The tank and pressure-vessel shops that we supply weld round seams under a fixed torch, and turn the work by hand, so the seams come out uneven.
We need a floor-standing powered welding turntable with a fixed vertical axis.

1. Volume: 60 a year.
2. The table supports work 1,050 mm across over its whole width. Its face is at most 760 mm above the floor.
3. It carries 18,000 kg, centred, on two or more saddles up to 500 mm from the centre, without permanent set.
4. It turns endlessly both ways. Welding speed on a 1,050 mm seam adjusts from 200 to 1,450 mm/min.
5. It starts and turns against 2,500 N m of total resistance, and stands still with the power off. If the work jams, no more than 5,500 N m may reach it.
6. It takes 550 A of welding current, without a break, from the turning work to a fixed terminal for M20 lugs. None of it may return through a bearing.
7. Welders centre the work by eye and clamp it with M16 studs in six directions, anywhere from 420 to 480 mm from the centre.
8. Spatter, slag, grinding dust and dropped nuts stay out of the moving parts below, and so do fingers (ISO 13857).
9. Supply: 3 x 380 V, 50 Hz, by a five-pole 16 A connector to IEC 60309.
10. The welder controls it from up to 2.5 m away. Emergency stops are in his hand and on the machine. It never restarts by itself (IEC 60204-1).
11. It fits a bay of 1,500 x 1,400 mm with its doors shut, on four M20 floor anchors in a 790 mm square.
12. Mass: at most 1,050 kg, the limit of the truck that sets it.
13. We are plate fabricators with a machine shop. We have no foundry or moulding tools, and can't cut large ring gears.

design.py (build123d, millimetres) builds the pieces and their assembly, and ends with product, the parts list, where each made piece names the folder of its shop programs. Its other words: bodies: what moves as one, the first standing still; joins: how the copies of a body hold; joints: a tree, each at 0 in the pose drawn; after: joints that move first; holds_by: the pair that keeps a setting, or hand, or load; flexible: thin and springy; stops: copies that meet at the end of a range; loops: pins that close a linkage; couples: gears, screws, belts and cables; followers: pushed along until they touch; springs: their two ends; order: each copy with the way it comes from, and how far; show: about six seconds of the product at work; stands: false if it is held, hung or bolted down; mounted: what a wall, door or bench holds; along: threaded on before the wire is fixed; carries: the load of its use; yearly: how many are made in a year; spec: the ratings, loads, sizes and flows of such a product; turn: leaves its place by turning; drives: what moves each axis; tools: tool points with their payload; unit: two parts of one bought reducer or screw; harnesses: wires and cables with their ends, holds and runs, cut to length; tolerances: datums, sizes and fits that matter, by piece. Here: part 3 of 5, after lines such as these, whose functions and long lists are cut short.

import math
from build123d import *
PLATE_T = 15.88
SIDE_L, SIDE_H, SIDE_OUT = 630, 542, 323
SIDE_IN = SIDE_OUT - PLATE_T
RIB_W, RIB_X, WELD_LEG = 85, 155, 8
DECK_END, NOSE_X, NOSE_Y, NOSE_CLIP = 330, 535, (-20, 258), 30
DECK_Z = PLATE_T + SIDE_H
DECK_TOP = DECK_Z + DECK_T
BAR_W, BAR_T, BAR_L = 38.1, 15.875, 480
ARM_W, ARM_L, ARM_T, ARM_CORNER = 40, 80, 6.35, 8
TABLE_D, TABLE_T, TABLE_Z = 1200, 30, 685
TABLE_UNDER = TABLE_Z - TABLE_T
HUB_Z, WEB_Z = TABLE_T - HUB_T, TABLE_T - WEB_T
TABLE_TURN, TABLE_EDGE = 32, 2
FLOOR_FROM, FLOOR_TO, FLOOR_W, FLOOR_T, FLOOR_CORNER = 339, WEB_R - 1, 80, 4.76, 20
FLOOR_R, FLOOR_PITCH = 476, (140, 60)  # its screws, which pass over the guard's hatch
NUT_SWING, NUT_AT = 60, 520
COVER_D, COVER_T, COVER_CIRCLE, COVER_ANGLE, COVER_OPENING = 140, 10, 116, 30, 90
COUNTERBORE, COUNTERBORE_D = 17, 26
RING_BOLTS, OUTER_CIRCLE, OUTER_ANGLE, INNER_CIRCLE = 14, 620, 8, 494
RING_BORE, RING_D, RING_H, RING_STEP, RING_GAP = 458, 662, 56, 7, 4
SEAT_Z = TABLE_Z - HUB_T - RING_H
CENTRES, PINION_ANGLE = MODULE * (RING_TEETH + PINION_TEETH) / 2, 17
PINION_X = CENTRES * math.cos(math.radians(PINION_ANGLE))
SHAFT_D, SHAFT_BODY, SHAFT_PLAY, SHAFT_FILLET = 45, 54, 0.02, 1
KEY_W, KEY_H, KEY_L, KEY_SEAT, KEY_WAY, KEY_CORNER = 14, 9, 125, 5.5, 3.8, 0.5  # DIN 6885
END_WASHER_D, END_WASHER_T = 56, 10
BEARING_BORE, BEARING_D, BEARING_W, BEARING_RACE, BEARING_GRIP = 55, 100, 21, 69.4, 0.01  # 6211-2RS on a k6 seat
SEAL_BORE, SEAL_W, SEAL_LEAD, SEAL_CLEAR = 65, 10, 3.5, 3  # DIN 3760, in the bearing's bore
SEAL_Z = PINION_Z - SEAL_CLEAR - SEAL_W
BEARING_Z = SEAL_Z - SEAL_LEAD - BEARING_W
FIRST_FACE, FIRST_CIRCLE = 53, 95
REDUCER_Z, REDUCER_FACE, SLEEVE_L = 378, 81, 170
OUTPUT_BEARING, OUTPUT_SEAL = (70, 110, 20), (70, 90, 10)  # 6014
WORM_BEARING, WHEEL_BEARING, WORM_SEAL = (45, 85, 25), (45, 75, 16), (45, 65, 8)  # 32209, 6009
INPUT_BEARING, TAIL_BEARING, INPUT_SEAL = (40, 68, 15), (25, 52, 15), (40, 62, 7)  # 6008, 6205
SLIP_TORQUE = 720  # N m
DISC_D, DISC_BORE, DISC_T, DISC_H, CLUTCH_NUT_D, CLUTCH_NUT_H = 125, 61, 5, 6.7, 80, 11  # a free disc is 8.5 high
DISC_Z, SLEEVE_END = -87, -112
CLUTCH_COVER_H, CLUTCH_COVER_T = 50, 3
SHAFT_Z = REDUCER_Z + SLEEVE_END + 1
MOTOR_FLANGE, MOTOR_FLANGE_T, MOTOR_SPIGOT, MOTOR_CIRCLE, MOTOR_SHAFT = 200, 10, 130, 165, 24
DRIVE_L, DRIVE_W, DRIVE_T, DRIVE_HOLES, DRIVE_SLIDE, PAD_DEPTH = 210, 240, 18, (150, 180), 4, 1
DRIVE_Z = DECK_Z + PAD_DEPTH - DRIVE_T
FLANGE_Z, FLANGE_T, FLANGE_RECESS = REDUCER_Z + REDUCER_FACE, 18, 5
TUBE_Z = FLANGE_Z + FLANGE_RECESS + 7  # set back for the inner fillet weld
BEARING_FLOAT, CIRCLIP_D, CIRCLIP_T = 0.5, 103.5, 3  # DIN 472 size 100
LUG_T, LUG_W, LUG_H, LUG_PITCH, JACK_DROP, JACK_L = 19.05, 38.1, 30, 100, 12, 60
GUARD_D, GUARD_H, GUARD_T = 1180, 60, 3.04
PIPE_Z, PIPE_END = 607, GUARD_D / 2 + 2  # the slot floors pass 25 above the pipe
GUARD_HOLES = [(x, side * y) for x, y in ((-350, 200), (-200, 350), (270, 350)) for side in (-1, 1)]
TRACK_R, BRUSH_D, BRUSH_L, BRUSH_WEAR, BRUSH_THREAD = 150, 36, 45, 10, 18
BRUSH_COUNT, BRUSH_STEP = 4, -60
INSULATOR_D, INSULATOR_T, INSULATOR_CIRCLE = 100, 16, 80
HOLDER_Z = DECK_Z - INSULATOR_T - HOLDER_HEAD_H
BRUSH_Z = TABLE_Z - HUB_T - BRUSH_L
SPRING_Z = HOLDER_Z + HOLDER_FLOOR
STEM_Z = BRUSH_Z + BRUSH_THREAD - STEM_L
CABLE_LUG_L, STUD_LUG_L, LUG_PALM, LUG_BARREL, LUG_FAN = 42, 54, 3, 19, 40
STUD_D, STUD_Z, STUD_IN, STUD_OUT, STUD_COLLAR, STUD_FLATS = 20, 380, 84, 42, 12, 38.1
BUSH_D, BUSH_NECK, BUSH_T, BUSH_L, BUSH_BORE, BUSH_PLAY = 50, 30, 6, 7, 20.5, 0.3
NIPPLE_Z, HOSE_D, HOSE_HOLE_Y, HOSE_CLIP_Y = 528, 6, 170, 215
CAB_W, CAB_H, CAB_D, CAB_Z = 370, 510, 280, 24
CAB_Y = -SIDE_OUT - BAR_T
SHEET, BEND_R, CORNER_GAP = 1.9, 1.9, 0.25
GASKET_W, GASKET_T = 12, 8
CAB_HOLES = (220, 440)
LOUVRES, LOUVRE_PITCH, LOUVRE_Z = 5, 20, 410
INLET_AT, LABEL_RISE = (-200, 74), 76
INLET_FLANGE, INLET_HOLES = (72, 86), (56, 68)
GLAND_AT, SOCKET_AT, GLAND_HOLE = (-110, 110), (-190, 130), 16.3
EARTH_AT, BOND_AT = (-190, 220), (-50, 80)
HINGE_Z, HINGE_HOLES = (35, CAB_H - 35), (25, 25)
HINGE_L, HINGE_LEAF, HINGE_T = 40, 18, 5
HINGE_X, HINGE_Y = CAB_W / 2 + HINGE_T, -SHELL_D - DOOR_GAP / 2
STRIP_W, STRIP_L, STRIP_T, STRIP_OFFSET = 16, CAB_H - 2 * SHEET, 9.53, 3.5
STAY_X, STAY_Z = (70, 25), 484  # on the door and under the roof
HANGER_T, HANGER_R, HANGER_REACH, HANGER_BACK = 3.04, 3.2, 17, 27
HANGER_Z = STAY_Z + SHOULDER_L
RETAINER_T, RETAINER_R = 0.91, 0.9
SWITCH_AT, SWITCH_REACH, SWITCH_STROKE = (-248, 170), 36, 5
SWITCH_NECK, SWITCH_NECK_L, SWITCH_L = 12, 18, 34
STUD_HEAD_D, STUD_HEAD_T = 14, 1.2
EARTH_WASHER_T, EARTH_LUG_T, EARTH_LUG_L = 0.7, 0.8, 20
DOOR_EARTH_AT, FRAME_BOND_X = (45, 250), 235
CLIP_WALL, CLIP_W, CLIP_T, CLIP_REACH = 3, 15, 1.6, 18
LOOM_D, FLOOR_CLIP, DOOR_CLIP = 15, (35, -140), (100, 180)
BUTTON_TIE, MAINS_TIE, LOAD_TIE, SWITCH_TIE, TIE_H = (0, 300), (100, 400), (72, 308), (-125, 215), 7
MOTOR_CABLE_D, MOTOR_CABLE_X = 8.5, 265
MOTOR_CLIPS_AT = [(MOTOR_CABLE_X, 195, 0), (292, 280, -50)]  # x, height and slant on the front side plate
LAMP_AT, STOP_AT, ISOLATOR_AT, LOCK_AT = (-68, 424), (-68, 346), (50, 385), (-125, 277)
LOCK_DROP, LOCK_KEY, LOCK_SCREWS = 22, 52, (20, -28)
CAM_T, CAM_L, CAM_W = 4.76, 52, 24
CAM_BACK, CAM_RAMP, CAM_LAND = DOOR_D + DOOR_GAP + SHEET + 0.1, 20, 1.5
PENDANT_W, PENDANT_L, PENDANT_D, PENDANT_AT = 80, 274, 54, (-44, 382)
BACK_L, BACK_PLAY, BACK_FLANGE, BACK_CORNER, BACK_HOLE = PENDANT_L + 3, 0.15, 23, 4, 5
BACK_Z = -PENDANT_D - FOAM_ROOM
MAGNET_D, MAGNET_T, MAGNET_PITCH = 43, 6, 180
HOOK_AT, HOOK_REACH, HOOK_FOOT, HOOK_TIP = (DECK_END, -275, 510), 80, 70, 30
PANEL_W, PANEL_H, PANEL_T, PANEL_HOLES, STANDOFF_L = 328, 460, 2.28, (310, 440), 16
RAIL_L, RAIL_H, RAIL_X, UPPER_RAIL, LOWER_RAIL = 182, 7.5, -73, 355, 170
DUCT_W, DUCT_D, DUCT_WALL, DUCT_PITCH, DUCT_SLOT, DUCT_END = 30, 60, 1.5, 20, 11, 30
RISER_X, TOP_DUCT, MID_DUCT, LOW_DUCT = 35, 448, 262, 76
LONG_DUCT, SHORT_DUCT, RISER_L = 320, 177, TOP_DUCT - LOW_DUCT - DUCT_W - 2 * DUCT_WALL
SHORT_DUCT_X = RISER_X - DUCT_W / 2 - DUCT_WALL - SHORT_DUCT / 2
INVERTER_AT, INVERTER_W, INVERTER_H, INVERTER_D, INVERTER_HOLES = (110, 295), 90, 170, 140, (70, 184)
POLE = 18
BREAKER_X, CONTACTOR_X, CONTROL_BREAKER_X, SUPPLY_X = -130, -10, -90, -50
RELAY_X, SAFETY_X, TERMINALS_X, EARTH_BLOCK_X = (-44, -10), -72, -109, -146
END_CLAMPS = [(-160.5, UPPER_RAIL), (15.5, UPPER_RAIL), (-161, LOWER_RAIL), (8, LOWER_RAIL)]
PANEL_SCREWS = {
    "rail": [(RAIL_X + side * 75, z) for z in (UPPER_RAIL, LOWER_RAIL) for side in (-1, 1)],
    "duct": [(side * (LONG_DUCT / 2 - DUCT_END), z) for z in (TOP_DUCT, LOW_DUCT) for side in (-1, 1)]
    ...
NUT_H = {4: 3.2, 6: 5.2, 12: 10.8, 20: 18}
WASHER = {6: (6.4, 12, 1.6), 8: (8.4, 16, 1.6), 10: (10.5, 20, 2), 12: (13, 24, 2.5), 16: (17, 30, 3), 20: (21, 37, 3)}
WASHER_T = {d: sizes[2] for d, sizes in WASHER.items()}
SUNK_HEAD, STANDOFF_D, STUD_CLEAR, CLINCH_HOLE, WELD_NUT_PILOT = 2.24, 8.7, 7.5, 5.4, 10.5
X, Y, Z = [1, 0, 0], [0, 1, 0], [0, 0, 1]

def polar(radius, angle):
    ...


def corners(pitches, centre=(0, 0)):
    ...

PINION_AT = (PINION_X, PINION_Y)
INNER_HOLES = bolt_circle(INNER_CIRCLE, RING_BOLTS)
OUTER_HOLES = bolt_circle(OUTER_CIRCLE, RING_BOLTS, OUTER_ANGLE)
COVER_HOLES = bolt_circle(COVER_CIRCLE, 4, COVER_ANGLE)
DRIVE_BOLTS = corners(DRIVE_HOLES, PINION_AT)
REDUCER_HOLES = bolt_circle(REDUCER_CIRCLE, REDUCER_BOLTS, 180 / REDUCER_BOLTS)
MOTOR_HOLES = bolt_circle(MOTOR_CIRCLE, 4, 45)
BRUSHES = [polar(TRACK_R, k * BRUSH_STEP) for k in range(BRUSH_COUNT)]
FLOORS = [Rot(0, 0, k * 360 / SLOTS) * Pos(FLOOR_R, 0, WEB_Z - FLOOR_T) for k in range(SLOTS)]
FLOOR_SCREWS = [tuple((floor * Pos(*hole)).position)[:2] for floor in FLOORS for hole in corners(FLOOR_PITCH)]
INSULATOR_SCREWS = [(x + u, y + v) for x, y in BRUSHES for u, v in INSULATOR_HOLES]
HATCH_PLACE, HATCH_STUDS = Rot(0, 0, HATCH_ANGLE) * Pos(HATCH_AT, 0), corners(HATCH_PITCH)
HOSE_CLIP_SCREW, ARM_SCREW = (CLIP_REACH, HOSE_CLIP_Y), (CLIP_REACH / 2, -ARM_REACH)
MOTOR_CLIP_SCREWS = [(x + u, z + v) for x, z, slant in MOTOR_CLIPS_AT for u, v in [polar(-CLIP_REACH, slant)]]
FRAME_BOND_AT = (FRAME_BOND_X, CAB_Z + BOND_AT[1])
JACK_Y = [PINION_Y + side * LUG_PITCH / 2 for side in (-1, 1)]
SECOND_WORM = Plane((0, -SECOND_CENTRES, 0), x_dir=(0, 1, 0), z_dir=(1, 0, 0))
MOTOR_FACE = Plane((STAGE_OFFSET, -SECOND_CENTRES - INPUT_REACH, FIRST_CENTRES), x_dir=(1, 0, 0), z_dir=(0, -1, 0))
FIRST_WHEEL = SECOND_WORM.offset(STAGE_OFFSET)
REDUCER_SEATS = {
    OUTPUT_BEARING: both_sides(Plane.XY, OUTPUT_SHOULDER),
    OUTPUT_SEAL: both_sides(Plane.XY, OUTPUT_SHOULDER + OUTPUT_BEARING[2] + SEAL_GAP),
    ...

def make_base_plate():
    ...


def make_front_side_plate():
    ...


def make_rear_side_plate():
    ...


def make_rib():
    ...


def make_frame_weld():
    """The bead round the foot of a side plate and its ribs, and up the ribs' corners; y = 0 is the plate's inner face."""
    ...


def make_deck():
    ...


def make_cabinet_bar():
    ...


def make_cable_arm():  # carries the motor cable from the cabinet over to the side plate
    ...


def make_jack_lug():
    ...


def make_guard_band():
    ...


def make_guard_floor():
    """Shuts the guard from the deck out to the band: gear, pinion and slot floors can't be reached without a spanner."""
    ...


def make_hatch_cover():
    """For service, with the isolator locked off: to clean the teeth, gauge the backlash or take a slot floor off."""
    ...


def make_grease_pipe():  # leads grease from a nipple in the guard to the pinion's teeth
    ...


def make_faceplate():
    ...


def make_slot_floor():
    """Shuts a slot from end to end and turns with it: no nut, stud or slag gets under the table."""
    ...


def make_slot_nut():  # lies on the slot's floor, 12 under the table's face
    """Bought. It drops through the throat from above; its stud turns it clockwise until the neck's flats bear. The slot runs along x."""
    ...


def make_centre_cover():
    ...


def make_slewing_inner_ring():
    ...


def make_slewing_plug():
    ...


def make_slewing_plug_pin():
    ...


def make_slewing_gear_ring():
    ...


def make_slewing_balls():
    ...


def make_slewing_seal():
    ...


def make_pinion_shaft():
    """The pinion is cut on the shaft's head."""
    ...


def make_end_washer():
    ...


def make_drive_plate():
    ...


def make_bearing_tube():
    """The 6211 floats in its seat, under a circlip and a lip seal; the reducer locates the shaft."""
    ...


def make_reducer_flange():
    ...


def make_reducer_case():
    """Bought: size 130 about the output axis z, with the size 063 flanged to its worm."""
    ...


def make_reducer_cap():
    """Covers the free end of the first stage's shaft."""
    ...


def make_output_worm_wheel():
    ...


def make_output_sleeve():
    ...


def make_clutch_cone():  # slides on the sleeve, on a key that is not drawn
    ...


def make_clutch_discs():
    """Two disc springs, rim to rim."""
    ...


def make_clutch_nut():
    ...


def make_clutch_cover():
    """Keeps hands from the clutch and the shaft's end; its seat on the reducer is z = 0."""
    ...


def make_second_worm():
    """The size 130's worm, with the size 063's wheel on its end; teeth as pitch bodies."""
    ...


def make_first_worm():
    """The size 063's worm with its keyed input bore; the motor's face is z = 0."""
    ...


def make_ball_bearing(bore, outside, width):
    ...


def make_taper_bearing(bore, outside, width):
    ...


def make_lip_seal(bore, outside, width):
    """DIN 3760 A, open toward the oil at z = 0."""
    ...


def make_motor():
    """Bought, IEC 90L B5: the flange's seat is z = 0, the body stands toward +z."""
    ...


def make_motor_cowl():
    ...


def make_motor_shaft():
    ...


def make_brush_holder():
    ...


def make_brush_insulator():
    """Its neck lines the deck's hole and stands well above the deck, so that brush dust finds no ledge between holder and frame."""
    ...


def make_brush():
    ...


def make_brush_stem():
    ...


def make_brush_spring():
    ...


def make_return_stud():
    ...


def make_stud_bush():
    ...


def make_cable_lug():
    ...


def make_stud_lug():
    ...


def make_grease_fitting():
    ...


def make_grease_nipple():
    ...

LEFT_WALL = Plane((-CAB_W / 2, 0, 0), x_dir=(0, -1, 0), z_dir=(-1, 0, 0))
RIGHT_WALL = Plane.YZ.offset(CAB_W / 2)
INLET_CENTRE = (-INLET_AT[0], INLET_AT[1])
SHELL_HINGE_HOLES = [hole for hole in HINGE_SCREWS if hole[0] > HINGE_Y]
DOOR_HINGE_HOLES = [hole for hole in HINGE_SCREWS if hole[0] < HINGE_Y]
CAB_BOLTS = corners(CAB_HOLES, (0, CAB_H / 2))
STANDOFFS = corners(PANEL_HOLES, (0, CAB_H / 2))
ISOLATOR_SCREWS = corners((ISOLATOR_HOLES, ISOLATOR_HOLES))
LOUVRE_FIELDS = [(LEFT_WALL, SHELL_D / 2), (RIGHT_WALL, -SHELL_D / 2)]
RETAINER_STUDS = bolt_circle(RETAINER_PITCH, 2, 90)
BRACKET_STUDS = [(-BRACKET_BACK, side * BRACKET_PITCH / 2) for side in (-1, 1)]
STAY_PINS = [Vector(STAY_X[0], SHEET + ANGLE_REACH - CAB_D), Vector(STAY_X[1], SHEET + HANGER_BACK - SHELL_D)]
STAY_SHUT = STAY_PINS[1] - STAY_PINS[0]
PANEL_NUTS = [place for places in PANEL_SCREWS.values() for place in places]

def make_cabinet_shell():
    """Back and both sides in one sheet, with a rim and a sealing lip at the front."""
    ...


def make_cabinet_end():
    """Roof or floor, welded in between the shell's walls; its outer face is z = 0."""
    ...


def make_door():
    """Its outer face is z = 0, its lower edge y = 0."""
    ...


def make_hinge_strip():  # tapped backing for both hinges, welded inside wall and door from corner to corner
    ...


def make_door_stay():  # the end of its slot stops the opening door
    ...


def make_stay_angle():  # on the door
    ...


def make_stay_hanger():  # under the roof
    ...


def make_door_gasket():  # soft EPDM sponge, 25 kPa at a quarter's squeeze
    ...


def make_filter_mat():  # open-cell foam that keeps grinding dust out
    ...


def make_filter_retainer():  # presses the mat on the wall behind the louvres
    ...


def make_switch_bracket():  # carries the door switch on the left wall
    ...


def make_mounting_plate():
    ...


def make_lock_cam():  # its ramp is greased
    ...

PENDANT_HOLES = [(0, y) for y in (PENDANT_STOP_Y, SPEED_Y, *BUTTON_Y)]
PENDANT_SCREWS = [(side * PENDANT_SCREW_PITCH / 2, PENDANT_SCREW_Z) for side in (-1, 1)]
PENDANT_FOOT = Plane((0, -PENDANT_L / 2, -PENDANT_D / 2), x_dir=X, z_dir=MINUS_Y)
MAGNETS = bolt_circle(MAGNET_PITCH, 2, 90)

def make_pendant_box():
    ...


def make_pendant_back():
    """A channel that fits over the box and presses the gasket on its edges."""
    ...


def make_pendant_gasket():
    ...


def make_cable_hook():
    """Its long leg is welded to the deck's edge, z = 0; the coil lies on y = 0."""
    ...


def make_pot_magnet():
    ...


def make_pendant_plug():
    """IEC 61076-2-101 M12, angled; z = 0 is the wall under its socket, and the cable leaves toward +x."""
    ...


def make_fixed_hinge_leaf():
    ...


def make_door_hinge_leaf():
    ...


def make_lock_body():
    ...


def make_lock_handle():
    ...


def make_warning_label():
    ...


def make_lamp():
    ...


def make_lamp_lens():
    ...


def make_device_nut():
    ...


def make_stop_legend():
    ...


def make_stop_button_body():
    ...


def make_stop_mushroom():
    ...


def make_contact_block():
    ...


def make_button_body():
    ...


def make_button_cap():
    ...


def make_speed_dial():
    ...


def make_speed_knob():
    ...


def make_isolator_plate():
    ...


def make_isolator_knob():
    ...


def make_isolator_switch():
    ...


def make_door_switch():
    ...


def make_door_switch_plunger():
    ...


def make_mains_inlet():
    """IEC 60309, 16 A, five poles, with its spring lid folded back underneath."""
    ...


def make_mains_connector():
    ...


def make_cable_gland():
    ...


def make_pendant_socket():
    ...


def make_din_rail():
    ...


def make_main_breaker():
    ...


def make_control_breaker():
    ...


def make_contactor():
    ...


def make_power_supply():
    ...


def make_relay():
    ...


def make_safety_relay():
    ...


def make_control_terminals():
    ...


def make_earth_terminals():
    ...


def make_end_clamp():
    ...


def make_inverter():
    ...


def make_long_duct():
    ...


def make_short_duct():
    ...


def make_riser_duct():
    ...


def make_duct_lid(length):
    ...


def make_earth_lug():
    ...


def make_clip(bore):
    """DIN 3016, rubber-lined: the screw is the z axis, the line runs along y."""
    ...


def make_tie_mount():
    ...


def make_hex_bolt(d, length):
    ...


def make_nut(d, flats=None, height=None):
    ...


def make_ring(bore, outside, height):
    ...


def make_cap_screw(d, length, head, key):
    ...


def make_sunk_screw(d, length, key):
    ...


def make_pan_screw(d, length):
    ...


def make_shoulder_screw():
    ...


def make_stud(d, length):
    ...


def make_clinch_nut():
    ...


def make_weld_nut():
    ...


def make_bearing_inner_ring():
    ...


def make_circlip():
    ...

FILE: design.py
def make_key():
    with BuildPart() as piece:
        with BuildSketch():
            SlotOverall(KEY_L, KEY_W, rotation=90)
        extrude(amount=KEY_H)
        chamfer(piece.edges().group_by(Axis.Z)[-1], KEY_CORNER)
    return piece.part


# ---------------------------------------------------------------- Places

def up(z):
    return Pos(0, 0, z)


def placed(piece, places):
    return [place * piece for place in places]


def seated(make, size):
    return placed(make(*size), [REDUCER * seat.location for seat in REDUCER_SEATS[size]])


FLIP = Rot(180, 0, 0)
TO_FRONT, TO_BACK, TO_RIGHT = Rot(90, 0, 0), Rot(-90, 0, 0), Plane.YZ.location
TABLE = Pos(0, 0, TABLE_UNDER) * Rot(0, 0, TABLE_TURN)
SLOT_NUTS = [TABLE * floor * Pos(NUT_AT - FLOOR_R, 0, FLOOR_T) for floor in FLOORS]
SHAFT = Pos(*PINION_AT) * Rot(0, 0, PINION_ANGLE + 180)
SHAFT_END, CLUTCH = SHAFT * up(REDUCER_Z + SLEEVE_END) * FLIP, SHAFT * up(REDUCER_Z + DISC_Z)
REDUCER = Pos(*PINION_AT, REDUCER_Z)
MOTOR, REDUCER_UNDER = REDUCER * MOTOR_FACE.location, up(-REDUCER_FACE) * FLIP
STUD = Pos(0, SIDE_OUT + BUSH_T, STUD_Z) * TO_BACK
STUD_INSIDE = Pos(0, SIDE_IN - BUSH_T, STUD_Z) * TO_FRONT
STEM_LUG_Z, STUD_LUG = HOLDER_Z - BRUSH_WEAR - NUT_H[12], WASHER_T[STUD_D] + NUT_H[STUD_D]
CABLE_LUGS = [Pos(x, y, STEM_LUG_Z) * FLIP * Rot(0, 0, -90) for x, y in BRUSHES]
STUD_LUGS = [STUD_INSIDE * up(STUD_LUG + k * LUG_PALM) * Rot(0, 0, 90 + (k - (BRUSH_COUNT - 1) / 2) * LUG_FAN) for k in range(BRUSH_COUNT)]
STUD_NUTS = [STUD_INSIDE * up(WASHER_T[STUD_D]), STUD * up(STUD_COLLAR + WASHER_T[STUD_D]), STUD_INSIDE * up(STUD_LUG + BRUSH_COUNT * LUG_PALM)]
RING_PORT = Pos(0, RING_BORE / 2 + 1, SEAT_Z + RING_H / 2) * TO_FRONT
WALL_PORT = Pos(0, SIDE_IN, NIPPLE_Z) * TO_FRONT
PIPE = Rot(0, 0, PINION_ANGLE) * Pos(PIPE_END, 0, PIPE_Z) * TO_RIGHT
PIPE_WAY = [*polar(1, PINION_ANGLE), 0]
HATCH = up(DECK_TOP) * HATCH_PLACE * FLIP
HOSE_CLIP = Pos(*HOSE_CLIP_SCREW, DECK_Z) * FLIP
FRONT_SIDE = Pos(0, -SIDE_OUT) * TO_FRONT
ARM = Pos(MOTOR_CABLE_X + CLIP_REACH / 2, -SIDE_OUT, CAB_Z + GLAND_AT[1] - MOTOR_CABLE_D / 2 - CLIP_WALL - ARM_T)
MOTOR_CLIPS = [*(FRONT_SIDE * Pos(*screw) * Rot(0, 0, 180 + slant) for screw, (*_, slant) in zip(MOTOR_CLIP_SCREWS, MOTOR_CLIPS_AT)),
               ARM * Pos(*ARM_SCREW, ARM_T)]
CABINET = Pos(0, CAB_Y, CAB_Z)
BACK = CABINET * TO_FRONT
LEFT, RIGHT = CABINET * LEFT_WALL.location, CABINET * RIGHT_WALL.location
DOOR = BACK * Pos(0, 0, CAB_D)
PANEL = BACK * Pos(0, 0, STANDOFF_L + PANEL_T)
INSIDE, ON_STUD = Pos(0, 0, -SHEET) * FLIP, up(STUD_HEAD_T)
INLET = LEFT * Pos(*INLET_CENTRE)
LAMP, STOP, ISOLATOR, LOCK = (DOOR * Pos(*at) for at in (LAMP_AT, STOP_AT, ISOLATOR_AT, LOCK_AT))
GLAND, SOCKET = RIGHT * Pos(*GLAND_AT), RIGHT * Pos(*SOCKET_AT)
EARTH_STUDS = [place * ON_STUD for place in (RIGHT * Pos(*EARTH_AT) * INSIDE, DOOR * Pos(*DOOR_EARTH_AT) * INSIDE, RIGHT * Pos(*BOND_AT) * Rot(0, 0, -90))]
EARTH_POINTS = [*EARTH_STUDS, FRONT_SIDE * Pos(*FRAME_BOND_AT) * Rot(0, 0, -90)]
EARTH_LUGS = [place * up(EARTH_WASHER_T) for place in EARTH_POINTS]
FILTERS = [CABINET * wall.location * Pos(middle, LOUVRE_Z) * INSIDE for wall, middle in LOUVRE_FIELDS]
FILTER_STUDS = [place * Pos(*stud) * ON_STUD for place in FILTERS for stud in RETAINER_STUDS]
BRACKET = LEFT * Pos(-SWITCH_AT[0], SWITCH_AT[1]) * INSIDE * ON_STUD
SWITCH = BRACKET * up(SWITCH_REACH) * TO_RIGHT
STAY = CABINET * up(STAY_Z) * Plane(STAY_PINS[0], x_dir=STAY_SHUT, z_dir=Z).location
STAY_PEG, STAY_SCREW = CABINET * Pos(STAY_PINS[0]) * up(STAY_Z), CABINET * Pos(STAY_PINS[1]) * up(HANGER_Z) * FLIP
CLIPS = [place * Pos(CLIP_REACH, 0) * ON_STUD for place in (CABINET * Pos(*FLOOR_CLIP, SHEET), DOOR * Pos(*DOOR_CLIP) * INSIDE)]
TIES = [DOOR * Pos(*BUTTON_TIE) * INSIDE * Rot(0, 0, 90), DOOR * Pos(*MAINS_TIE) * INSIDE,
        *(place * INSIDE * Rot(0, 0, -45) for place in (DOOR * Pos(*LOAD_TIE), LEFT * Pos(-SWITCH_TIE[0], SWITCH_TIE[1])))]
WELD_STUDS = [*CLIPS, *(BRACKET * Pos(*stud) for stud in BRACKET_STUDS), *(HATCH * Pos(*stud, -GUARD_T) for stud in HATCH_STUDS)]
DUCTS = [PANEL * Pos(0, TOP_DUCT), PANEL * Pos(0, LOW_DUCT), PANEL * Pos(SHORT_DUCT_X, MID_DUCT), PANEL * Pos(RISER_X, MID_DUCT) * Rot(0, 0, 90)]
INVERTER = PANEL * Pos(*INVERTER_AT)
BREAKER, CONTACTOR, CONTROL_BREAKER, SUPPLY = (PANEL * Pos(x, UPPER_RAIL, RAIL_H) for x in (BREAKER_X, CONTACTOR_X, CONTROL_BREAKER_X, SUPPLY_X))
TERMINALS, EARTH_BLOCK, SAFETY, *RELAYS = (PANEL * Pos(x, LOWER_RAIL, RAIL_H) for x in (TERMINALS_X, EARTH_BLOCK_X, SAFETY_X, *RELAY_X))
HOOK = Pos(*HOOK_AT) * TO_RIGHT
PENDANT = RIGHT * Pos(*PENDANT_AT, MAGNET_T + SHEET - BACK_Z)
PENDANT_STOP, SPEED, FORWARD, OFF, REVERSE, RESET = (PENDANT * Pos(*at) for at in PENDANT_HOLES)
PENDANT_GLAND = PENDANT * PENDANT_FOOT.location
PENDANT_SIDES = [PENDANT * Rot(0, 0, turn) * Pos(PENDANT_W / 2, y, z) * TO_RIGHT for turn in (0, 180) for y, z in PENDANT_SCREWS]
STOPS, ACROSS = [STOP, PENDANT_STOP], up(-SHEET) * Rot(0, 0, 90)


if __name__ == "__main__":
    assembly = Compound(children=[
        Location() * make_base_plate(),  # Base plate-1
        Pos(0, -SIDE_IN, PLATE_T) * TO_FRONT * make_front_side_plate(),  # Front side plate-1
        Pos(0, SIDE_OUT, PLATE_T) * TO_FRONT * make_rear_side_plate(),  # Rear side plate-1
        *placed(make_rib(), [Pos(x - PLATE_T / 2, y, PLATE_T) * TO_RIGHT for x, y in corners((2 * RIB_X, 2 * SIDE_IN - RIB_W))]),  # Rib
        *placed(make_frame_weld(), [Rot(0, 0, turn) * Pos(0, SIDE_IN, PLATE_T) for turn in (180, 0)]),  # Frame weld
        up(DECK_Z) * make_deck(),  # Deck-1
        *placed(make_cabinet_bar(), [BACK * Pos(side * CAB_HOLES[0] / 2, CAB_H / 2, -BAR_T) for side in (-1, 1)]),  # Cabinet bar
        *placed(make_jack_lug(), [Pos(NOSE_X - LUG_T, y, DECK_Z) * TO_RIGHT for y in JACK_Y]),  # Jack lug
        ARM * make_cable_arm(),  # Cable arm-1
        up(SEAT_Z) * make_slewing_inner_ring(),  # Slewing inner ring-1
        up(SEAT_Z) * make_slewing_plug(),  # Slewing plug-1
        Pos(0, -INNER_CIRCLE / 2, SEAT_Z + 2) * make_slewing_plug_pin(),  # Slewing plug pin-1
        up(SEAT_Z) * Rot(0, 0, TABLE_TURN) * make_slewing_gear_ring(),  # Slewing gear ring-1
        up(SEAT_Z + RING_H / 2) * make_slewing_balls(),  # Slewing balls-1
        *placed(make_slewing_seal(), [up(SEAT_Z + z) for z in (RING_STEP + 3, RING_H - RING_STEP - 3)]),  # Slewing seal
        *placed(make_ring(*WASHER[16]), [Pos(x, y, DECK_Z) * FLIP for x, y in INNER_HOLES]),  # Ring washer
        *placed(make_hex_bolt(16, 60), [Pos(x, y, DECK_Z - WASHER_T[16]) * FLIP for x, y in INNER_HOLES]),  # Ring bolt
        TABLE * make_faceplate(),  # Faceplate-1
        *placed(make_cap_screw(16, 55, 24, 14), [TABLE * Pos(x, y, TABLE_T - COUNTERBORE) for x, y in OUTER_HOLES]),  # Table screw, thread lock
        *placed(make_slot_floor(), [TABLE * floor for floor in FLOORS]),  # Slot floor
        *placed(make_sunk_screw(6, 16, 4), [TABLE * Pos(x, y, WEB_Z - FLOOR_T) * FLIP for x, y in FLOOR_SCREWS]),  # Floor screw, thread lock
        *placed(make_slot_nut(), SLOT_NUTS),  # Slot nut
        TABLE * up(TABLE_T - COVER_T) * make_centre_cover(),  # Centre cover-1
        *placed(make_sunk_screw(6, 20, 4), [TABLE * Pos(x, y, TABLE_T) for x, y in COVER_HOLES]),  # Cover screw
        up(DECK_TOP) * make_guard_floor(),  # Guard floor-1
        up(DECK_TOP) * Rot(0, 0, PINION_ANGLE) * make_guard_band(),  # Guard band-1
        HATCH * make_hatch_cover(),  # Hatch cover-1
        *placed(make_nut(6), [HATCH * Pos(*stud, GUARD_T) for stud in HATCH_STUDS]),  # Hatch nut
        PIPE * make_grease_pipe(),  # Grease pipe-1
        *placed(make_weld_nut(), [Pos(x, y, DECK_TOP + GUARD_T) for x, y in GUARD_HOLES]),  # Guard nut
        *placed(make_ring(*WASHER[8]), [Pos(x, y, DECK_Z) * FLIP for x, y in GUARD_HOLES]),  # Guard washer
        *placed(make_hex_bolt(8, 45), [Pos(x, y, DECK_Z - WASHER_T[8]) * FLIP for x, y in GUARD_HOLES]),  # Guard bolt
        Pos(*PINION_AT, DRIVE_Z) * make_drive_plate(),  # Drive plate-1
        Pos(*PINION_AT, TUBE_Z) * make_bearing_tube(),  # Bearing tube-1
        Pos(*PINION_AT, FLANGE_Z) * make_reducer_flange(),  # Reducer flange-1
        *placed(make_ring(*WASHER[16]), [Pos(x, y, DRIVE_Z) * FLIP for x, y in DRIVE_BOLTS]),  # Drive washer
        *placed(make_hex_bolt(16, 45), [Pos(x, y, DRIVE_Z - WASHER_T[16]) * FLIP for x, y in DRIVE_BOLTS]),  # Drive bolt
        *placed(make_hex_bolt(12, JACK_L), [Pos(PINION_X + DRIVE_L / 2 + JACK_L, y, DECK_Z - JACK_DROP) * TO_RIGHT for y in JACK_Y]),  # Jack screw
        *placed(make_nut(12), [Pos(NOSE_X, y, DECK_Z - JACK_DROP) * TO_RIGHT for y in JACK_Y]),  # Jack nut
        SHAFT * up(SHAFT_Z) * make_pinion_shaft(),  # Pinion shaft-1
        SHAFT * Pos(SHAFT_D / 2 - KEY_SEAT, 0, REDUCER_Z) * TO_RIGHT * make_key(),  # Reducer key-1
        SHAFT_END * make_end_washer(),  # End washer-1
        SHAFT_END * up(END_WASHER_T) * make_sunk_screw(12, 30, 8),  # End screw, thread lock-1
        SHAFT * up(BEARING_Z) * make_bearing_inner_ring(),  # Bearing inner ring-1
        SHAFT * up(BEARING_Z) * make_ring(BEARING_RACE + 0.1, BEARING_D, BEARING_W),  # Bearing outer ring-1
        SHAFT * up(SEAL_Z - CIRCLIP_T) * make_circlip(),  # Circlip-1
        SHAFT * up(SEAL_Z) * make_lip_seal(SEAL_BORE, BEARING_D, SEAL_W),  # Pinion seal-1
        REDUCER * make_reducer_case(),  # Reducer case-1
        REDUCER * FIRST_WHEEL.offset(FIRST_FACE).location * make_reducer_cap(),  # Reducer cap-1
        SHAFT * up(REDUCER_Z) * make_output_worm_wheel(),  # Output worm wheel-1
        SHAFT * up(REDUCER_Z) * make_output_sleeve(),  # Output sleeve-1
        SHAFT * up(REDUCER_Z) * make_clutch_cone(),  # Clutch cone-1
        CLUTCH * up(-DISC_H) * make_clutch_discs(),  # Clutch discs-1
        CLUTCH * up(-2 * DISC_H) * make_clutch_nut(),  # Clutch nut-1
        REDUCER * SECOND_WORM.location * make_second_worm(),  # Second worm-1
        MOTOR * make_first_worm(),  # First worm-1

        *seated(make_ball_bearing, OUTPUT_BEARING),  # Output bearing
        *seated(make_taper_bearing, WORM_BEARING),  # Worm bearing
        *seated(make_ball_bearing, WHEEL_BEARING),  # Wheel bearing
        *seated(make_ball_bearing, INPUT_BEARING),  # Input bearing
        *seated(make_ball_bearing, TAIL_BEARING),  # Tail bearing
        *seated(make_lip_seal, OUTPUT_SEAL),  # Output lip seal
        *seated(make_lip_seal, WORM_SEAL),  # Worm lip seal
        *seated(make_lip_seal, INPUT_SEAL),  # Input lip seal
        *placed(make_ring(*WASHER[12]), [REDUCER * Pos(x, y, REDUCER_FACE + FLANGE_T) for x, y in REDUCER_HOLES]),  # Reducer washer
        *placed(make_hex_bolt(12, 40), [REDUCER * Pos(x, y, REDUCER_FACE + FLANGE_T + WASHER_T[12]) for x, y in REDUCER_HOLES]),  # Reducer bolt, thread lock
        REDUCER * REDUCER_UNDER * make_clutch_cover(),  # Clutch cover-1
        *placed(make_hex_bolt(12, 20), [REDUCER * REDUCER_UNDER * Pos(x, y, CLUTCH_COVER_T) for x, y in REDUCER_HOLES[::2]]),  # Clutch cover bolt, thread lock
        MOTOR * make_motor(),  # Motor-1
        MOTOR * make_motor_cowl(),  # Motor cowl-1
        MOTOR * make_motor_shaft(),  # Motor shaft-1
        *placed(make_ring(*WASHER[10]), [MOTOR * Pos(x, y, MOTOR_FLANGE_T) for x, y in MOTOR_HOLES]),  # Motor washer
        *placed(make_hex_bolt(10, 30), [MOTOR * Pos(x, y, MOTOR_FLANGE_T + WASHER_T[10]) for x, y in MOTOR_HOLES]),  # Motor bolt, thread lock
        *placed(make_brush_insulator(), [Pos(x, y, DECK_Z - INSULATOR_T) for x, y in BRUSHES]),  # Brush insulator
        *placed(make_ring(*WASHER[6]), [Pos(x, y, DECK_Z - INSULATOR_T) * FLIP for x, y in INSULATOR_SCREWS]),  # Insulator washer
        *placed(make_cap_screw(6, 30, 10, 5), [Pos(x, y, DECK_Z - INSULATOR_T - WASHER_T[6]) * FLIP for x, y in INSULATOR_SCREWS]),  # Insulator screw
        *placed(make_brush_holder(), [Pos(x, y, HOLDER_Z) for x, y in BRUSHES]),  # Brush holder
        *placed(make_brush_spring(), [Pos(x, y, SPRING_Z) for x, y in BRUSHES]),  # Brush spring
        *placed(make_brush(), [Pos(x, y, BRUSH_Z) for x, y in BRUSHES]),  # Brush
        *placed(make_brush_stem(), [Pos(x, y, STEM_Z) for x, y in BRUSHES]),  # Brush stem
        *placed(make_nut(12), [Pos(x, y, HOLDER_Z - BRUSH_WEAR) * FLIP for x, y in BRUSHES]),  # Wear stop nut
        *placed(make_nut(12), [Pos(x, y, STEM_LUG_Z - LUG_PALM) * FLIP for x, y in BRUSHES]),  # Stem nut
        *placed(make_stud_bush(), [STUD * up(-BUSH_T), STUD_INSIDE * up(-BUSH_T)]),  # Stud bush
        STUD * make_return_stud(),  # Return stud-1
        *placed(make_ring(*WASHER[STUD_D]), [STUD_INSIDE, STUD * up(STUD_COLLAR)]),  # Stud washer
        *placed(make_nut(STUD_D), STUD_NUTS),  # Stud nut
        *placed(make_cable_lug(), CABLE_LUGS),  # Cable lug
        *placed(make_stud_lug(), STUD_LUGS),  # Stud lug
        *placed(make_grease_fitting(), [RING_PORT, WALL_PORT]),  # Grease fitting
        *placed(make_grease_nipple(), [Pos(0, SIDE_OUT, NIPPLE_Z) * TO_BACK, PIPE]),  # Grease nipple
        HOSE_CLIP * make_clip(HOSE_D),  # Hose clip-1
        *placed(make_clip(MOTOR_CABLE_D), MOTOR_CLIPS),  # Motor cable clip
        *placed(make_hex_bolt(6, 10), [clip * up(CLIP_T) for clip in (HOSE_CLIP, *MOTOR_CLIPS)]),  # Clip screw
        CABINET * make_cabinet_shell(),  # Cabinet shell-1
        *placed(make_cabinet_end(), [CABINET, CABINET * up(CAB_H) * Rot(0, 180, 0)]),  # Cabinet end
        *placed(make_ring(*WASHER[8]), [BACK * Pos(x, z, SHEET) for x, z in CAB_BOLTS]),  # Cabinet washer
        *placed(make_hex_bolt(8, 16), [BACK * Pos(x, z, SHEET + WASHER_T[8]) for x, z in CAB_BOLTS]),  # Cabinet bolt
        *placed(make_ring(6, STANDOFF_D, STANDOFF_L), [BACK * Pos(x, z) for x, z in STANDOFFS]),  # Standoff
        DOOR * make_door(),  # Door-1
        DOOR * Pos(0, CAB_H / 2, -SHEET - GASKET_T) * make_door_gasket(),  # Door gasket-1
        *placed(make_fixed_hinge_leaf(), [RIGHT * Pos(HINGE_Y, z) for z in HINGE_Z]),  # Fixed hinge leaf
        *placed(make_door_hinge_leaf(), [RIGHT * Pos(HINGE_Y, z) for z in HINGE_Z]),  # Door hinge leaf
        *placed(make_sunk_screw(4, 12, 2.5), [RIGHT * Pos(y, z, HINGE_T) for y, z in SHELL_HINGE_HOLES + DOOR_HINGE_HOLES]),  # Hinge screw
        *placed(make_hinge_strip(), [RIGHT * Pos(HINGE_Y + side * HINGE_HOLES[0] / 2, 0, -SHEET - STRIP_T) for side in (1, -1)]),  # Hinge strip
        STAY * make_door_stay(),  # Door stay-1
        CABINET * Pos(0, STAY_PINS[0].Y, STAY_Z) * make_stay_angle(),  # Stay angle-1
        CABINET * Pos(0, STAY_PINS[1].Y, HANGER_Z) * make_stay_hanger(),  # Stay hanger-1
        STAY_PEG * make_cap_screw(6, 10, 10, 5),  # Stay peg screw-1
        STAY_SCREW * make_shoulder_screw(),  # Stay screw-1
        *placed(make_nut(6), [STAY_PEG * INSIDE, STAY_SCREW * up(-HANGER_T) * FLIP]),  # Stay nut, thread lock
        LOCK * make_lock_body(),  # Lock body-1
        LOCK * make_lock_handle(),  # Lock handle-1
        *placed(make_pan_screw(4, 6), [LOCK * Pos(0, y) * INSIDE for y in LOCK_SCREWS]),  # Lock screw
        LOCK * up(-CAM_BACK - CAM_T) * make_lock_cam(),  # Lock cam-1
        LOCK * up(-CAM_BACK - CAM_T) * FLIP * make_pan_screw(6, 10),  # Cam screw, thread lock-1
        LAMP * make_lamp(),  # Lamp-1
        LAMP * make_lamp_lens(),  # Lamp lens-1
        *placed(make_device_nut(), [LAMP * INSIDE, SPEED * INSIDE]),  # Device nut
        *placed(make_stop_legend(), STOPS),  # Stop legend
        *placed(make_stop_button_body(), STOPS),  # Stop button body
        *placed(make_stop_mushroom(), STOPS),  # Stop mushroom
        *placed(make_contact_block(), [STOP * up(-SHEET), PENDANT_STOP * ACROSS]),  # Stop contact block
        ISOLATOR * make_isolator_plate(),  # Isolator plate-1
        ISOLATOR * make_isolator_knob(),  # Isolator knob-1
        ISOLATOR * up(-SHEET) * make_isolator_switch(),  # Isolator switch-1
        *placed(make_pan_screw(4, 12), [ISOLATOR * Pos(x, y, -4) * INSIDE for x, y in ISOLATOR_SCREWS]),  # Isolator screw
        INLET * make_mains_inlet(),  # Mains inlet-1
        INLET * make_mains_connector(),  # Mains connector-1
        *placed(make_pan_screw(4, 12), [INLET * Pos(x, y, 5) for x, y in corners(INLET_HOLES)]),  # Inlet screw
        *placed(make_nut(4), [INLET * Pos(x, y) * INSIDE for x, y in corners(INLET_HOLES)]),  # Inlet nut
        INLET * Pos(0, LABEL_RISE) * make_warning_label(),  # Warning label-1
        *placed(make_cable_gland(), [GLAND, PENDANT_GLAND]),  # Cable gland
        SOCKET * make_pendant_socket(),  # Pendant socket-1
        *placed(make_nut(16, 20, 4), [place * INSIDE for place in (GLAND, SOCKET, PENDANT_GLAND)]),  # Gland nut
        *placed(make_stud(6, 12), WELD_STUDS),  # Weld stud
        *placed(make_stud(6, 8), FILTER_STUDS),  # Filter stud
        *placed(make_stud(6, 16), EARTH_STUDS),  # Earth stud
        *placed(make_ring(6.4, 11, EARTH_WASHER_T), EARTH_POINTS),  # Earth washer
        *placed(make_earth_lug(), EARTH_LUGS),  # Earth lug
        *placed(make_nut(6), [stud * up(EARTH_WASHER_T + EARTH_LUG_T) for stud in EARTH_STUDS]),  # Earth nut
        EARTH_LUGS[3] * up(EARTH_LUG_T) * make_hex_bolt(6, 10),  # Earth screw-1
        *placed(make_filter_mat(), FILTERS),  # Filter mat
        *placed(make_filter_retainer(), FILTERS),  # Filter retainer
        *placed(make_nut(6), [stud * up(RETAINER_T) for stud in FILTER_STUDS]),  # Filter nut
        BRACKET * make_switch_bracket(),  # Switch bracket-1
        *placed(make_nut(6), [BRACKET * Pos(*stud, SHEET) for stud in BRACKET_STUDS]),  # Bracket nut
        SWITCH * make_door_switch(),  # Door switch-1
        SWITCH * make_door_switch_plunger(),  # Door switch plunger-1
        SWITCH * up(SHEET) * make_nut(SWITCH_NECK, 14, 3),  # Switch nut-1
        *placed(make_clip(LOOM_D), CLIPS),  # Cable clip
        *placed(make_nut(6), [clip * up(CLIP_T) for clip in CLIPS]),  # Clip nut
        *placed(make_tie_mount(), TIES),  # Tie mount
        PANEL * make_mounting_plate(),  # Mounting plate-1
        *placed(make_clinch_nut(), [PANEL * Pos(x, z, -PANEL_T) * FLIP for x, z in PANEL_NUTS]),  # Plate nut
        *placed(make_pan_screw(6, 10), [PANEL * Pos(x, z) for x, z in STANDOFFS]),  # Plate screw
        *placed(make_din_rail(), [PANEL * Pos(RAIL_X, z) for z in (UPPER_RAIL, LOWER_RAIL)]),  # DIN rail
        *placed(make_pan_screw(4, 6), [PANEL * Pos(x, z, 1) for x, z in PANEL_SCREWS["rail"]]),  # Rail screw
        *placed(make_long_duct(), DUCTS[:2]),  # Long duct
        DUCTS[2] * make_short_duct(),  # Short duct-1
        DUCTS[3] * make_riser_duct(),  # Riser duct-1
        *placed(make_pan_screw(4, 8), [PANEL * Pos(x, z, DUCT_WALL) for x, z in PANEL_SCREWS["duct"]]),  # Duct screw
        *placed(make_duct_lid(LONG_DUCT), [duct * up(DUCT_D) for duct in DUCTS[:2]]),  # Long duct lid
        DUCTS[2] * up(DUCT_D) * make_duct_lid(SHORT_DUCT),  # Short duct lid-1
        DUCTS[3] * up(DUCT_D) * make_duct_lid(RISER_L),  # Riser duct lid-1
        INVERTER * make_inverter(),  # Inverter-1
        *placed(make_pan_screw(4, 8), [PANEL * Pos(x, z, 3) for x, z in PANEL_SCREWS["inverter"]]),  # Inverter screw
        BREAKER * make_main_breaker(),  # Main breaker-1
        CONTACTOR * make_contactor(),  # Contactor-1
        CONTROL_BREAKER * make_control_breaker(),  # Control breaker-1
        SUPPLY * make_power_supply(),  # Power supply-1
        *placed(make_relay(), RELAYS),  # Relay
        SAFETY * make_safety_relay(),  # Safety relay-1
        TERMINALS * make_control_terminals(),  # Control terminals-1
        EARTH_BLOCK * make_earth_terminals(),  # Earth terminals-1
        *placed(make_end_clamp(), [PANEL * Pos(x, z, RAIL_H) for x, z in END_CLAMPS]),  # End clamp
        HOOK * make_cable_hook(),  # Cable hook-1
        PENDANT * make_pendant_box(),  # Pendant box-1
        PENDANT * make_pendant_back(),  # Pendant back-1
        PENDANT * up(BACK_Z) * make_pendant_gasket(),  # Pendant gasket-1
        *placed(make_clinch_nut(), [place * INSIDE for place in PENDANT_SIDES]),  # Clinch nut
        *placed(make_pan_screw(4, 8), [place * up(BACK_PLAY + SHEET) for place in PENDANT_SIDES]),  # Pendant screw
        *placed(make_pot_magnet(), [PENDANT * Pos(x, y, BACK_Z - SHEET - MAGNET_T) for x, y in MAGNETS]),  # Pot magnet
        *placed(make_pan_screw(4, 6), [PENDANT * Pos(x, y, BACK_Z) for x, y in MAGNETS]),  # Magnet screw
        *placed(make_button_body(), [FORWARD, OFF, REVERSE, RESET]),  # Button body
        *placed(make_button_cap(), [FORWARD, REVERSE]),  # Start button cap
        OFF * make_button_cap(),  # Off button cap-1
        RESET * make_button_cap(),  # Reset button cap-1
        *placed(make_contact_block(), [place * ACROSS for place in (FORWARD, REVERSE, RESET)]),  # Start contact block
        OFF * ACROSS * make_contact_block(),  # Off contact block-1
        SPEED * make_speed_dial(),  # Speed dial-1
        SPEED * make_speed_knob(),  # Speed knob-1
        SOCKET * make_pendant_plug(),  # Pendant plug-1
    ])


# ---------------------------------------------------------------- Product

def copies(name, last, first=1):
    return [f"{name}-{k}" for k in range(first, last + 1)]


def point(place, x=0, y=0, z=0):
    return [round(v, 3) for v in (place * Pos(x, y, z)).position]


def made(name, material, finish, **more):
    return {name: {"folder": name.lower().replace(" ", "_"), "material": material, "finish": finish, **more}}


def bought(name, finish, material, grams, threads=None):
    return {"bought": name, "finish": finish, "material": material, "grams": grams, **({"threads": threads} if threads else {})}


def thread(d, pitch, start, end, male=False, places=((0, 0),), on=Location()):
    return [{"male": male, "d": d, "pitch": pitch, "from": point(on, x, y, start), "to": point(on, x, y, end)} for x, y in places]


def toleranced(datums, *features):
    return {"general": "ISO 2768-mK", "datums": datums, "features": list(features)}


def put(what, way=None, travel=None):
    return {"put": [what] if isinstance(what, str) else what, **({"from": way, "travel": travel} if way else {})}


def lead(what, *path):
    return {"put": [what] if isinstance(what, str) else what, "path": list(path)}


def each(names, way, travel):
    return [put(name, way, travel) for name in names]


S235, S355, DC01, DX51D = "mild steel S235", "structural steel S355", "steel DC01", "galvanised steel DX51D"
BLUE, RED, GREY, OILED = "#0a68dc paint", "#e8352b paint", "#c3cdc8 paint", "#827c58 steel"
SLEWING = "four-point ball slewing bearing 458 x 726 x 56, 119 teeth module 6, sealed"
WORM_UNIT = f"double worm reducer 063/130, 10 x 40 = 400:1, IEC 90 B5 input, hollow output 45 with slip clutch set to {SLIP_TORQUE} N m, oil filled"
MOTOR_UNIT = "three-phase induction motor IEC 90L B5, 1.5 kW 380 V 3.7 A 1400 rpm, IP55"
HINGE_UNIT = f"screw-on cabinet hinge {HINGE_L} x {2 * HINGE_LEAF}, 180 degrees"
LOCK_UNIT = "quarter-turn cabinet lock with key cylinder and detent"
LAMP_UNIT = "22 mm LED pilot lamp, green, 24 V 0.5 W"
STOP_UNIT = "22 mm emergency stop button, 40 mm mushroom, latching, with return spring"
BUTTON_UNIT = "22 mm flush push button head, momentary, with return spring"
SPEED_UNIT = "22 mm set-point potentiometer 10 kohm, 10 V 0.5 W, with scale, knob and screw terminals"
SWITCH_UNIT = "door interlock switch, 1 NO contact 24 V 3 A, M12 x 1 neck, plunger with return spring, pull to override"
ISOLATOR_UNIT = "padlockable isolator handle with detent, yellow and red"
SLEWING_PARTS = ["Slewing inner ring-1", "Slewing plug-1", "Slewing plug pin-1", "Slewing gear ring-1", "Slewing balls-1", *copies("Slewing seal", 2)]
OUTPUT_PARTS = ["Output worm wheel-1", "Output sleeve-1", "Clutch cone-1", "Clutch discs-1", "Clutch nut-1"]
REDUCER_PARTS = ["Reducer case-1", *OUTPUT_PARTS, "Second worm-1", "First worm-1", *copies("Output bearing", 2), *copies("Worm bearing", 2),
                 *copies("Wheel bearing", 2), "Input bearing-1", "Tail bearing-1", "Reducer cap-1",
                 *copies("Output lip seal", 2), *copies("Worm lip seal", 3), "Input lip seal-1"]
LEFT_STUD_COPIES, RIGHT_STUD_COPIES = copies("Weld stud", 4, 3) + copies("Filter stud", 2), copies("Filter stud", 4, 3)
HATCH_STUD_COPIES, FLOOR_SCREW_COPIES = copies("Weld stud", 8, 5), copies("Floor screw, thread lock", len(FLOOR_SCREWS))
BRUSH_NUMBERS = range(1, BRUSH_COUNT + 1)
GUARD_NUTS = copies("Guard nut", len(GUARD_HOLES))
# Push buttons: place, body, cap, contact block
BUTTONS = {"forward button": (FORWARD, "Button body-1", "Start button cap-1", "Start contact block-1"),
           "off button": (OFF, "Button body-2", "Off button cap-1", "Off contact block-1"),
           "reverse button": (REVERSE, "Button body-3", "Start button cap-2", "Start contact block-2"),
           "reset button": (RESET, "Button body-4", "Reset button cap-1", "Start contact block-3")}
UPPER_DEVICES = ["Power supply-1", "Control breaker-1", "Main breaker-1", "Contactor-1", *copies("End clamp", 2)]
DUCT_COPIES = [*copies("Long duct", 2), "Riser duct-1", "Short duct-1"]
DUCT_LIDS = [name.replace("-", " lid-") for name in DUCT_COPIES]
LOWER_DEVICES = ["Earth terminals-1", "Control terminals-1", "Safety relay-1", *copies("Relay", 2), *copies("End clamp", 4, 3)]


# ---------------------------------------------------------------- Wiring
# Supplies: 3 x 380 V + N + PE, 16 A, from the mains inlet; 24 V, 1.5 A, from the power supply.
# Motor (3.7 A): inlet, isolator, main breaker, contactor, inverter, screened 4 x 1.5 cable. It drives its own fan, as the inverter does.
# Emergency stop: both stop buttons (door loom, pendant) open both channels of the safety relay, which also finds a short between cores.
# Its three contacts open the contactor's coil, the inverter's safe torque off and the feed of the direction relays. It closes again only
# by the reset button, through the contactor's mirror contact, and a new start is needed. The door switch cuts its supply.
# Inverter signals: 1 DI1, 2 DI2, 3 0 V, 4 +10 V, 5 speed, 6 ACM, 7 safe torque off, 8-9 its ready contact, which opens on a trip, undervoltage
# or a lost phase. The hold line, both start buttons and the lamp (24 V, door loom) are fed through it: the latch drops, the lamp goes out,
# and the table waits for a new start (IEC 60204-1, 7.5). A trip is cleared by the emergency stop, which takes the inverter's power, and reset.
# Inverter settings: relay = ready, phase loss trip on, automatic restart and start at power-up off, 5 to 50 Hz.
# Pendant: screened 12 x 0.25 cable, in a silicone-coated glass-fibre sleeve against spatter.
# A 3 m extension lead of the same cable and sleeve, with M12 ends, comes with the machine. A silicone rubber boot covers its joint
# with the pendant's plug, as the metal shells there are earthed through the screen and must not touch the work.
# Its pins: 1 feed from the ready contact, 2 hold line, 3 forward, 4 reverse, 5 to 7 speed, 8-9 and 10-11 stop channels, 12 reset.
# It carries 24 V and 10 V only. Its box is not earthed and its magnets are rubber-coated, so that no welding current strays into its cable.
# The off button feeds the hold line. Forward or reverse pulls in its relay, which holds itself, locks the other out and starts the inverter.
# Relays: lower pins 11, 14, 21, 34; upper pins 22, A1, 31, A2. Contactor: three poles, coil, mirror contact.
# Control terminals: 1-3 +24 V, 4 behind the safety relay and the ready contact, 5-8 0 V. Two wires on one pin share a twin ferrule.
# Earth: inlet, earth terminals, then inverter and motor, door and shell; a 6 mm2 lead bonds the frame to the shell. 0 V is earthed.
# Welding return (630 A without end, 800 A at 60% duty): one 95 mm2 lead from each of the four brushes to the M20 return stud.

WIRE_DEPTH, TIER = 28, 14


def in_duct(x, z, depth=WIRE_DEPTH):
    return point(PANEL, x, z, depth)


def duct_slot(x):
    return DUCT_PITCH * math.floor(x / DUCT_PITCH) + DUCT_PITCH // 2


def on_door(x, z, depth):
    return point(DOOR, x, z, -depth)


def ferrules(on, at, out, pitch, row=X):
    return {"on": on, "by": "ferrule", "at": at, "out": out, "row": row, "pitch": pitch}


def tie(k, bundle, along):
    return {"tie": f"Tie mount-{k}", "at": point(TIES[k - 1], z=TIE_H + bundle / 2), "along": along}


def clip(copy, place, bore, along):
    return {"by": copy, "at": point(place, -CLIP_REACH, 0, bore / 2 + CLIP_WALL), "along": along}


def earth_lug(k, on):
    place = EARTH_LUGS[k - 1]
    return {"on": on, "drawn": f"Earth lug-{k}", "by": "ring M6", "at": point(place, EARTH_LUG_L, 0, 2.5), "out": list(Plane(place).x_dir)}


def run(start, end, *points, **how):
    return {"via": [start, CUT_LENGTHS.get(end, 0), *points, end], **how}


def chain(*stations, **how):
    return [run(start, end, **how) for start, end in zip(stations, stations[1:])]


def ducted(start, end, duct, *points):
    return {**run(start, end, *points, dressed=True), "in": duct}


def phases(net, start, end, size, amps):
    return [[f"{net}{k}", f"{start}.{k}", f"{end}.{k}", f"{size} mm2 {colour}", amps] for k, colour in enumerate(("brown", "black", "grey"), 1)]


# Free length of each run, by the end or hold that it leads to
CUT_LENGTHS = {"door_clip": 375, "door_low": 47, "door_earth": 47, "door_high": 58, "buttons": 38, "stop": 42, "lamp": 120,
               "pendant": 110, "shell_earth": 128, "door_switch": 110, "mains_tie": 125, "gland": 145, "arm_clip": 106, "low_clip": 96,
               "high_clip": 93, "motor": 315, "frame": 130, "hose_clip": 100, "nipple": 82, "jacket": 24.5, "plug": 3000,
               "stud1": 315, "stud2": 430, "stud3": 430, "stud4": 315}
# Rail devices: copy, x, rail, half height, pin pitch
RAIL_ENDS = {"supply": ("Power supply-1", SUPPLY_X, UPPER_RAIL, 45, 10), "fuse": ("Control breaker-1", CONTROL_BREAKER_X, UPPER_RAIL, 41, POLE),
             "breaker": ("Main breaker-1", BREAKER_X, UPPER_RAIL, 41, POLE), "contactor": ("Contactor-1", CONTACTOR_X, UPPER_RAIL, 39, 8.5),
             "terminals": ("Control terminals-1", TERMINALS_X, LOWER_RAIL, 25, 6), "earth": ("Earth terminals-1", EARTH_BLOCK_X, LOWER_RAIL, 25, 8),
             "forward": ("Relay-1", RELAY_X[0], LOWER_RAIL, 38, 7), "reverse": ("Relay-2", RELAY_X[1], LOWER_RAIL, 38, 7),
             "safety": ("Safety relay-1", SAFETY_X, LOWER_RAIL, 49, 5)}
# The safety relay's two tiers of terminals on each side
SAFETY_PINS = {"up": (("13", "23", "33", "A1"), ("14", "34", "S34")), "down": (("S11", "S12", "S21", "S22"), ("A2", "24"))}
# Middle and low duct: copy, height, and the sides of the rails that it serves
DUCT_ROWS = {"mid": ("Short duct-1", MID_DUCT, {UPPER_RAIL: "down", LOWER_RAIL: "up"}), "low": ("Long duct-2", LOW_DUCT, {LOWER_RAIL: "down"})}
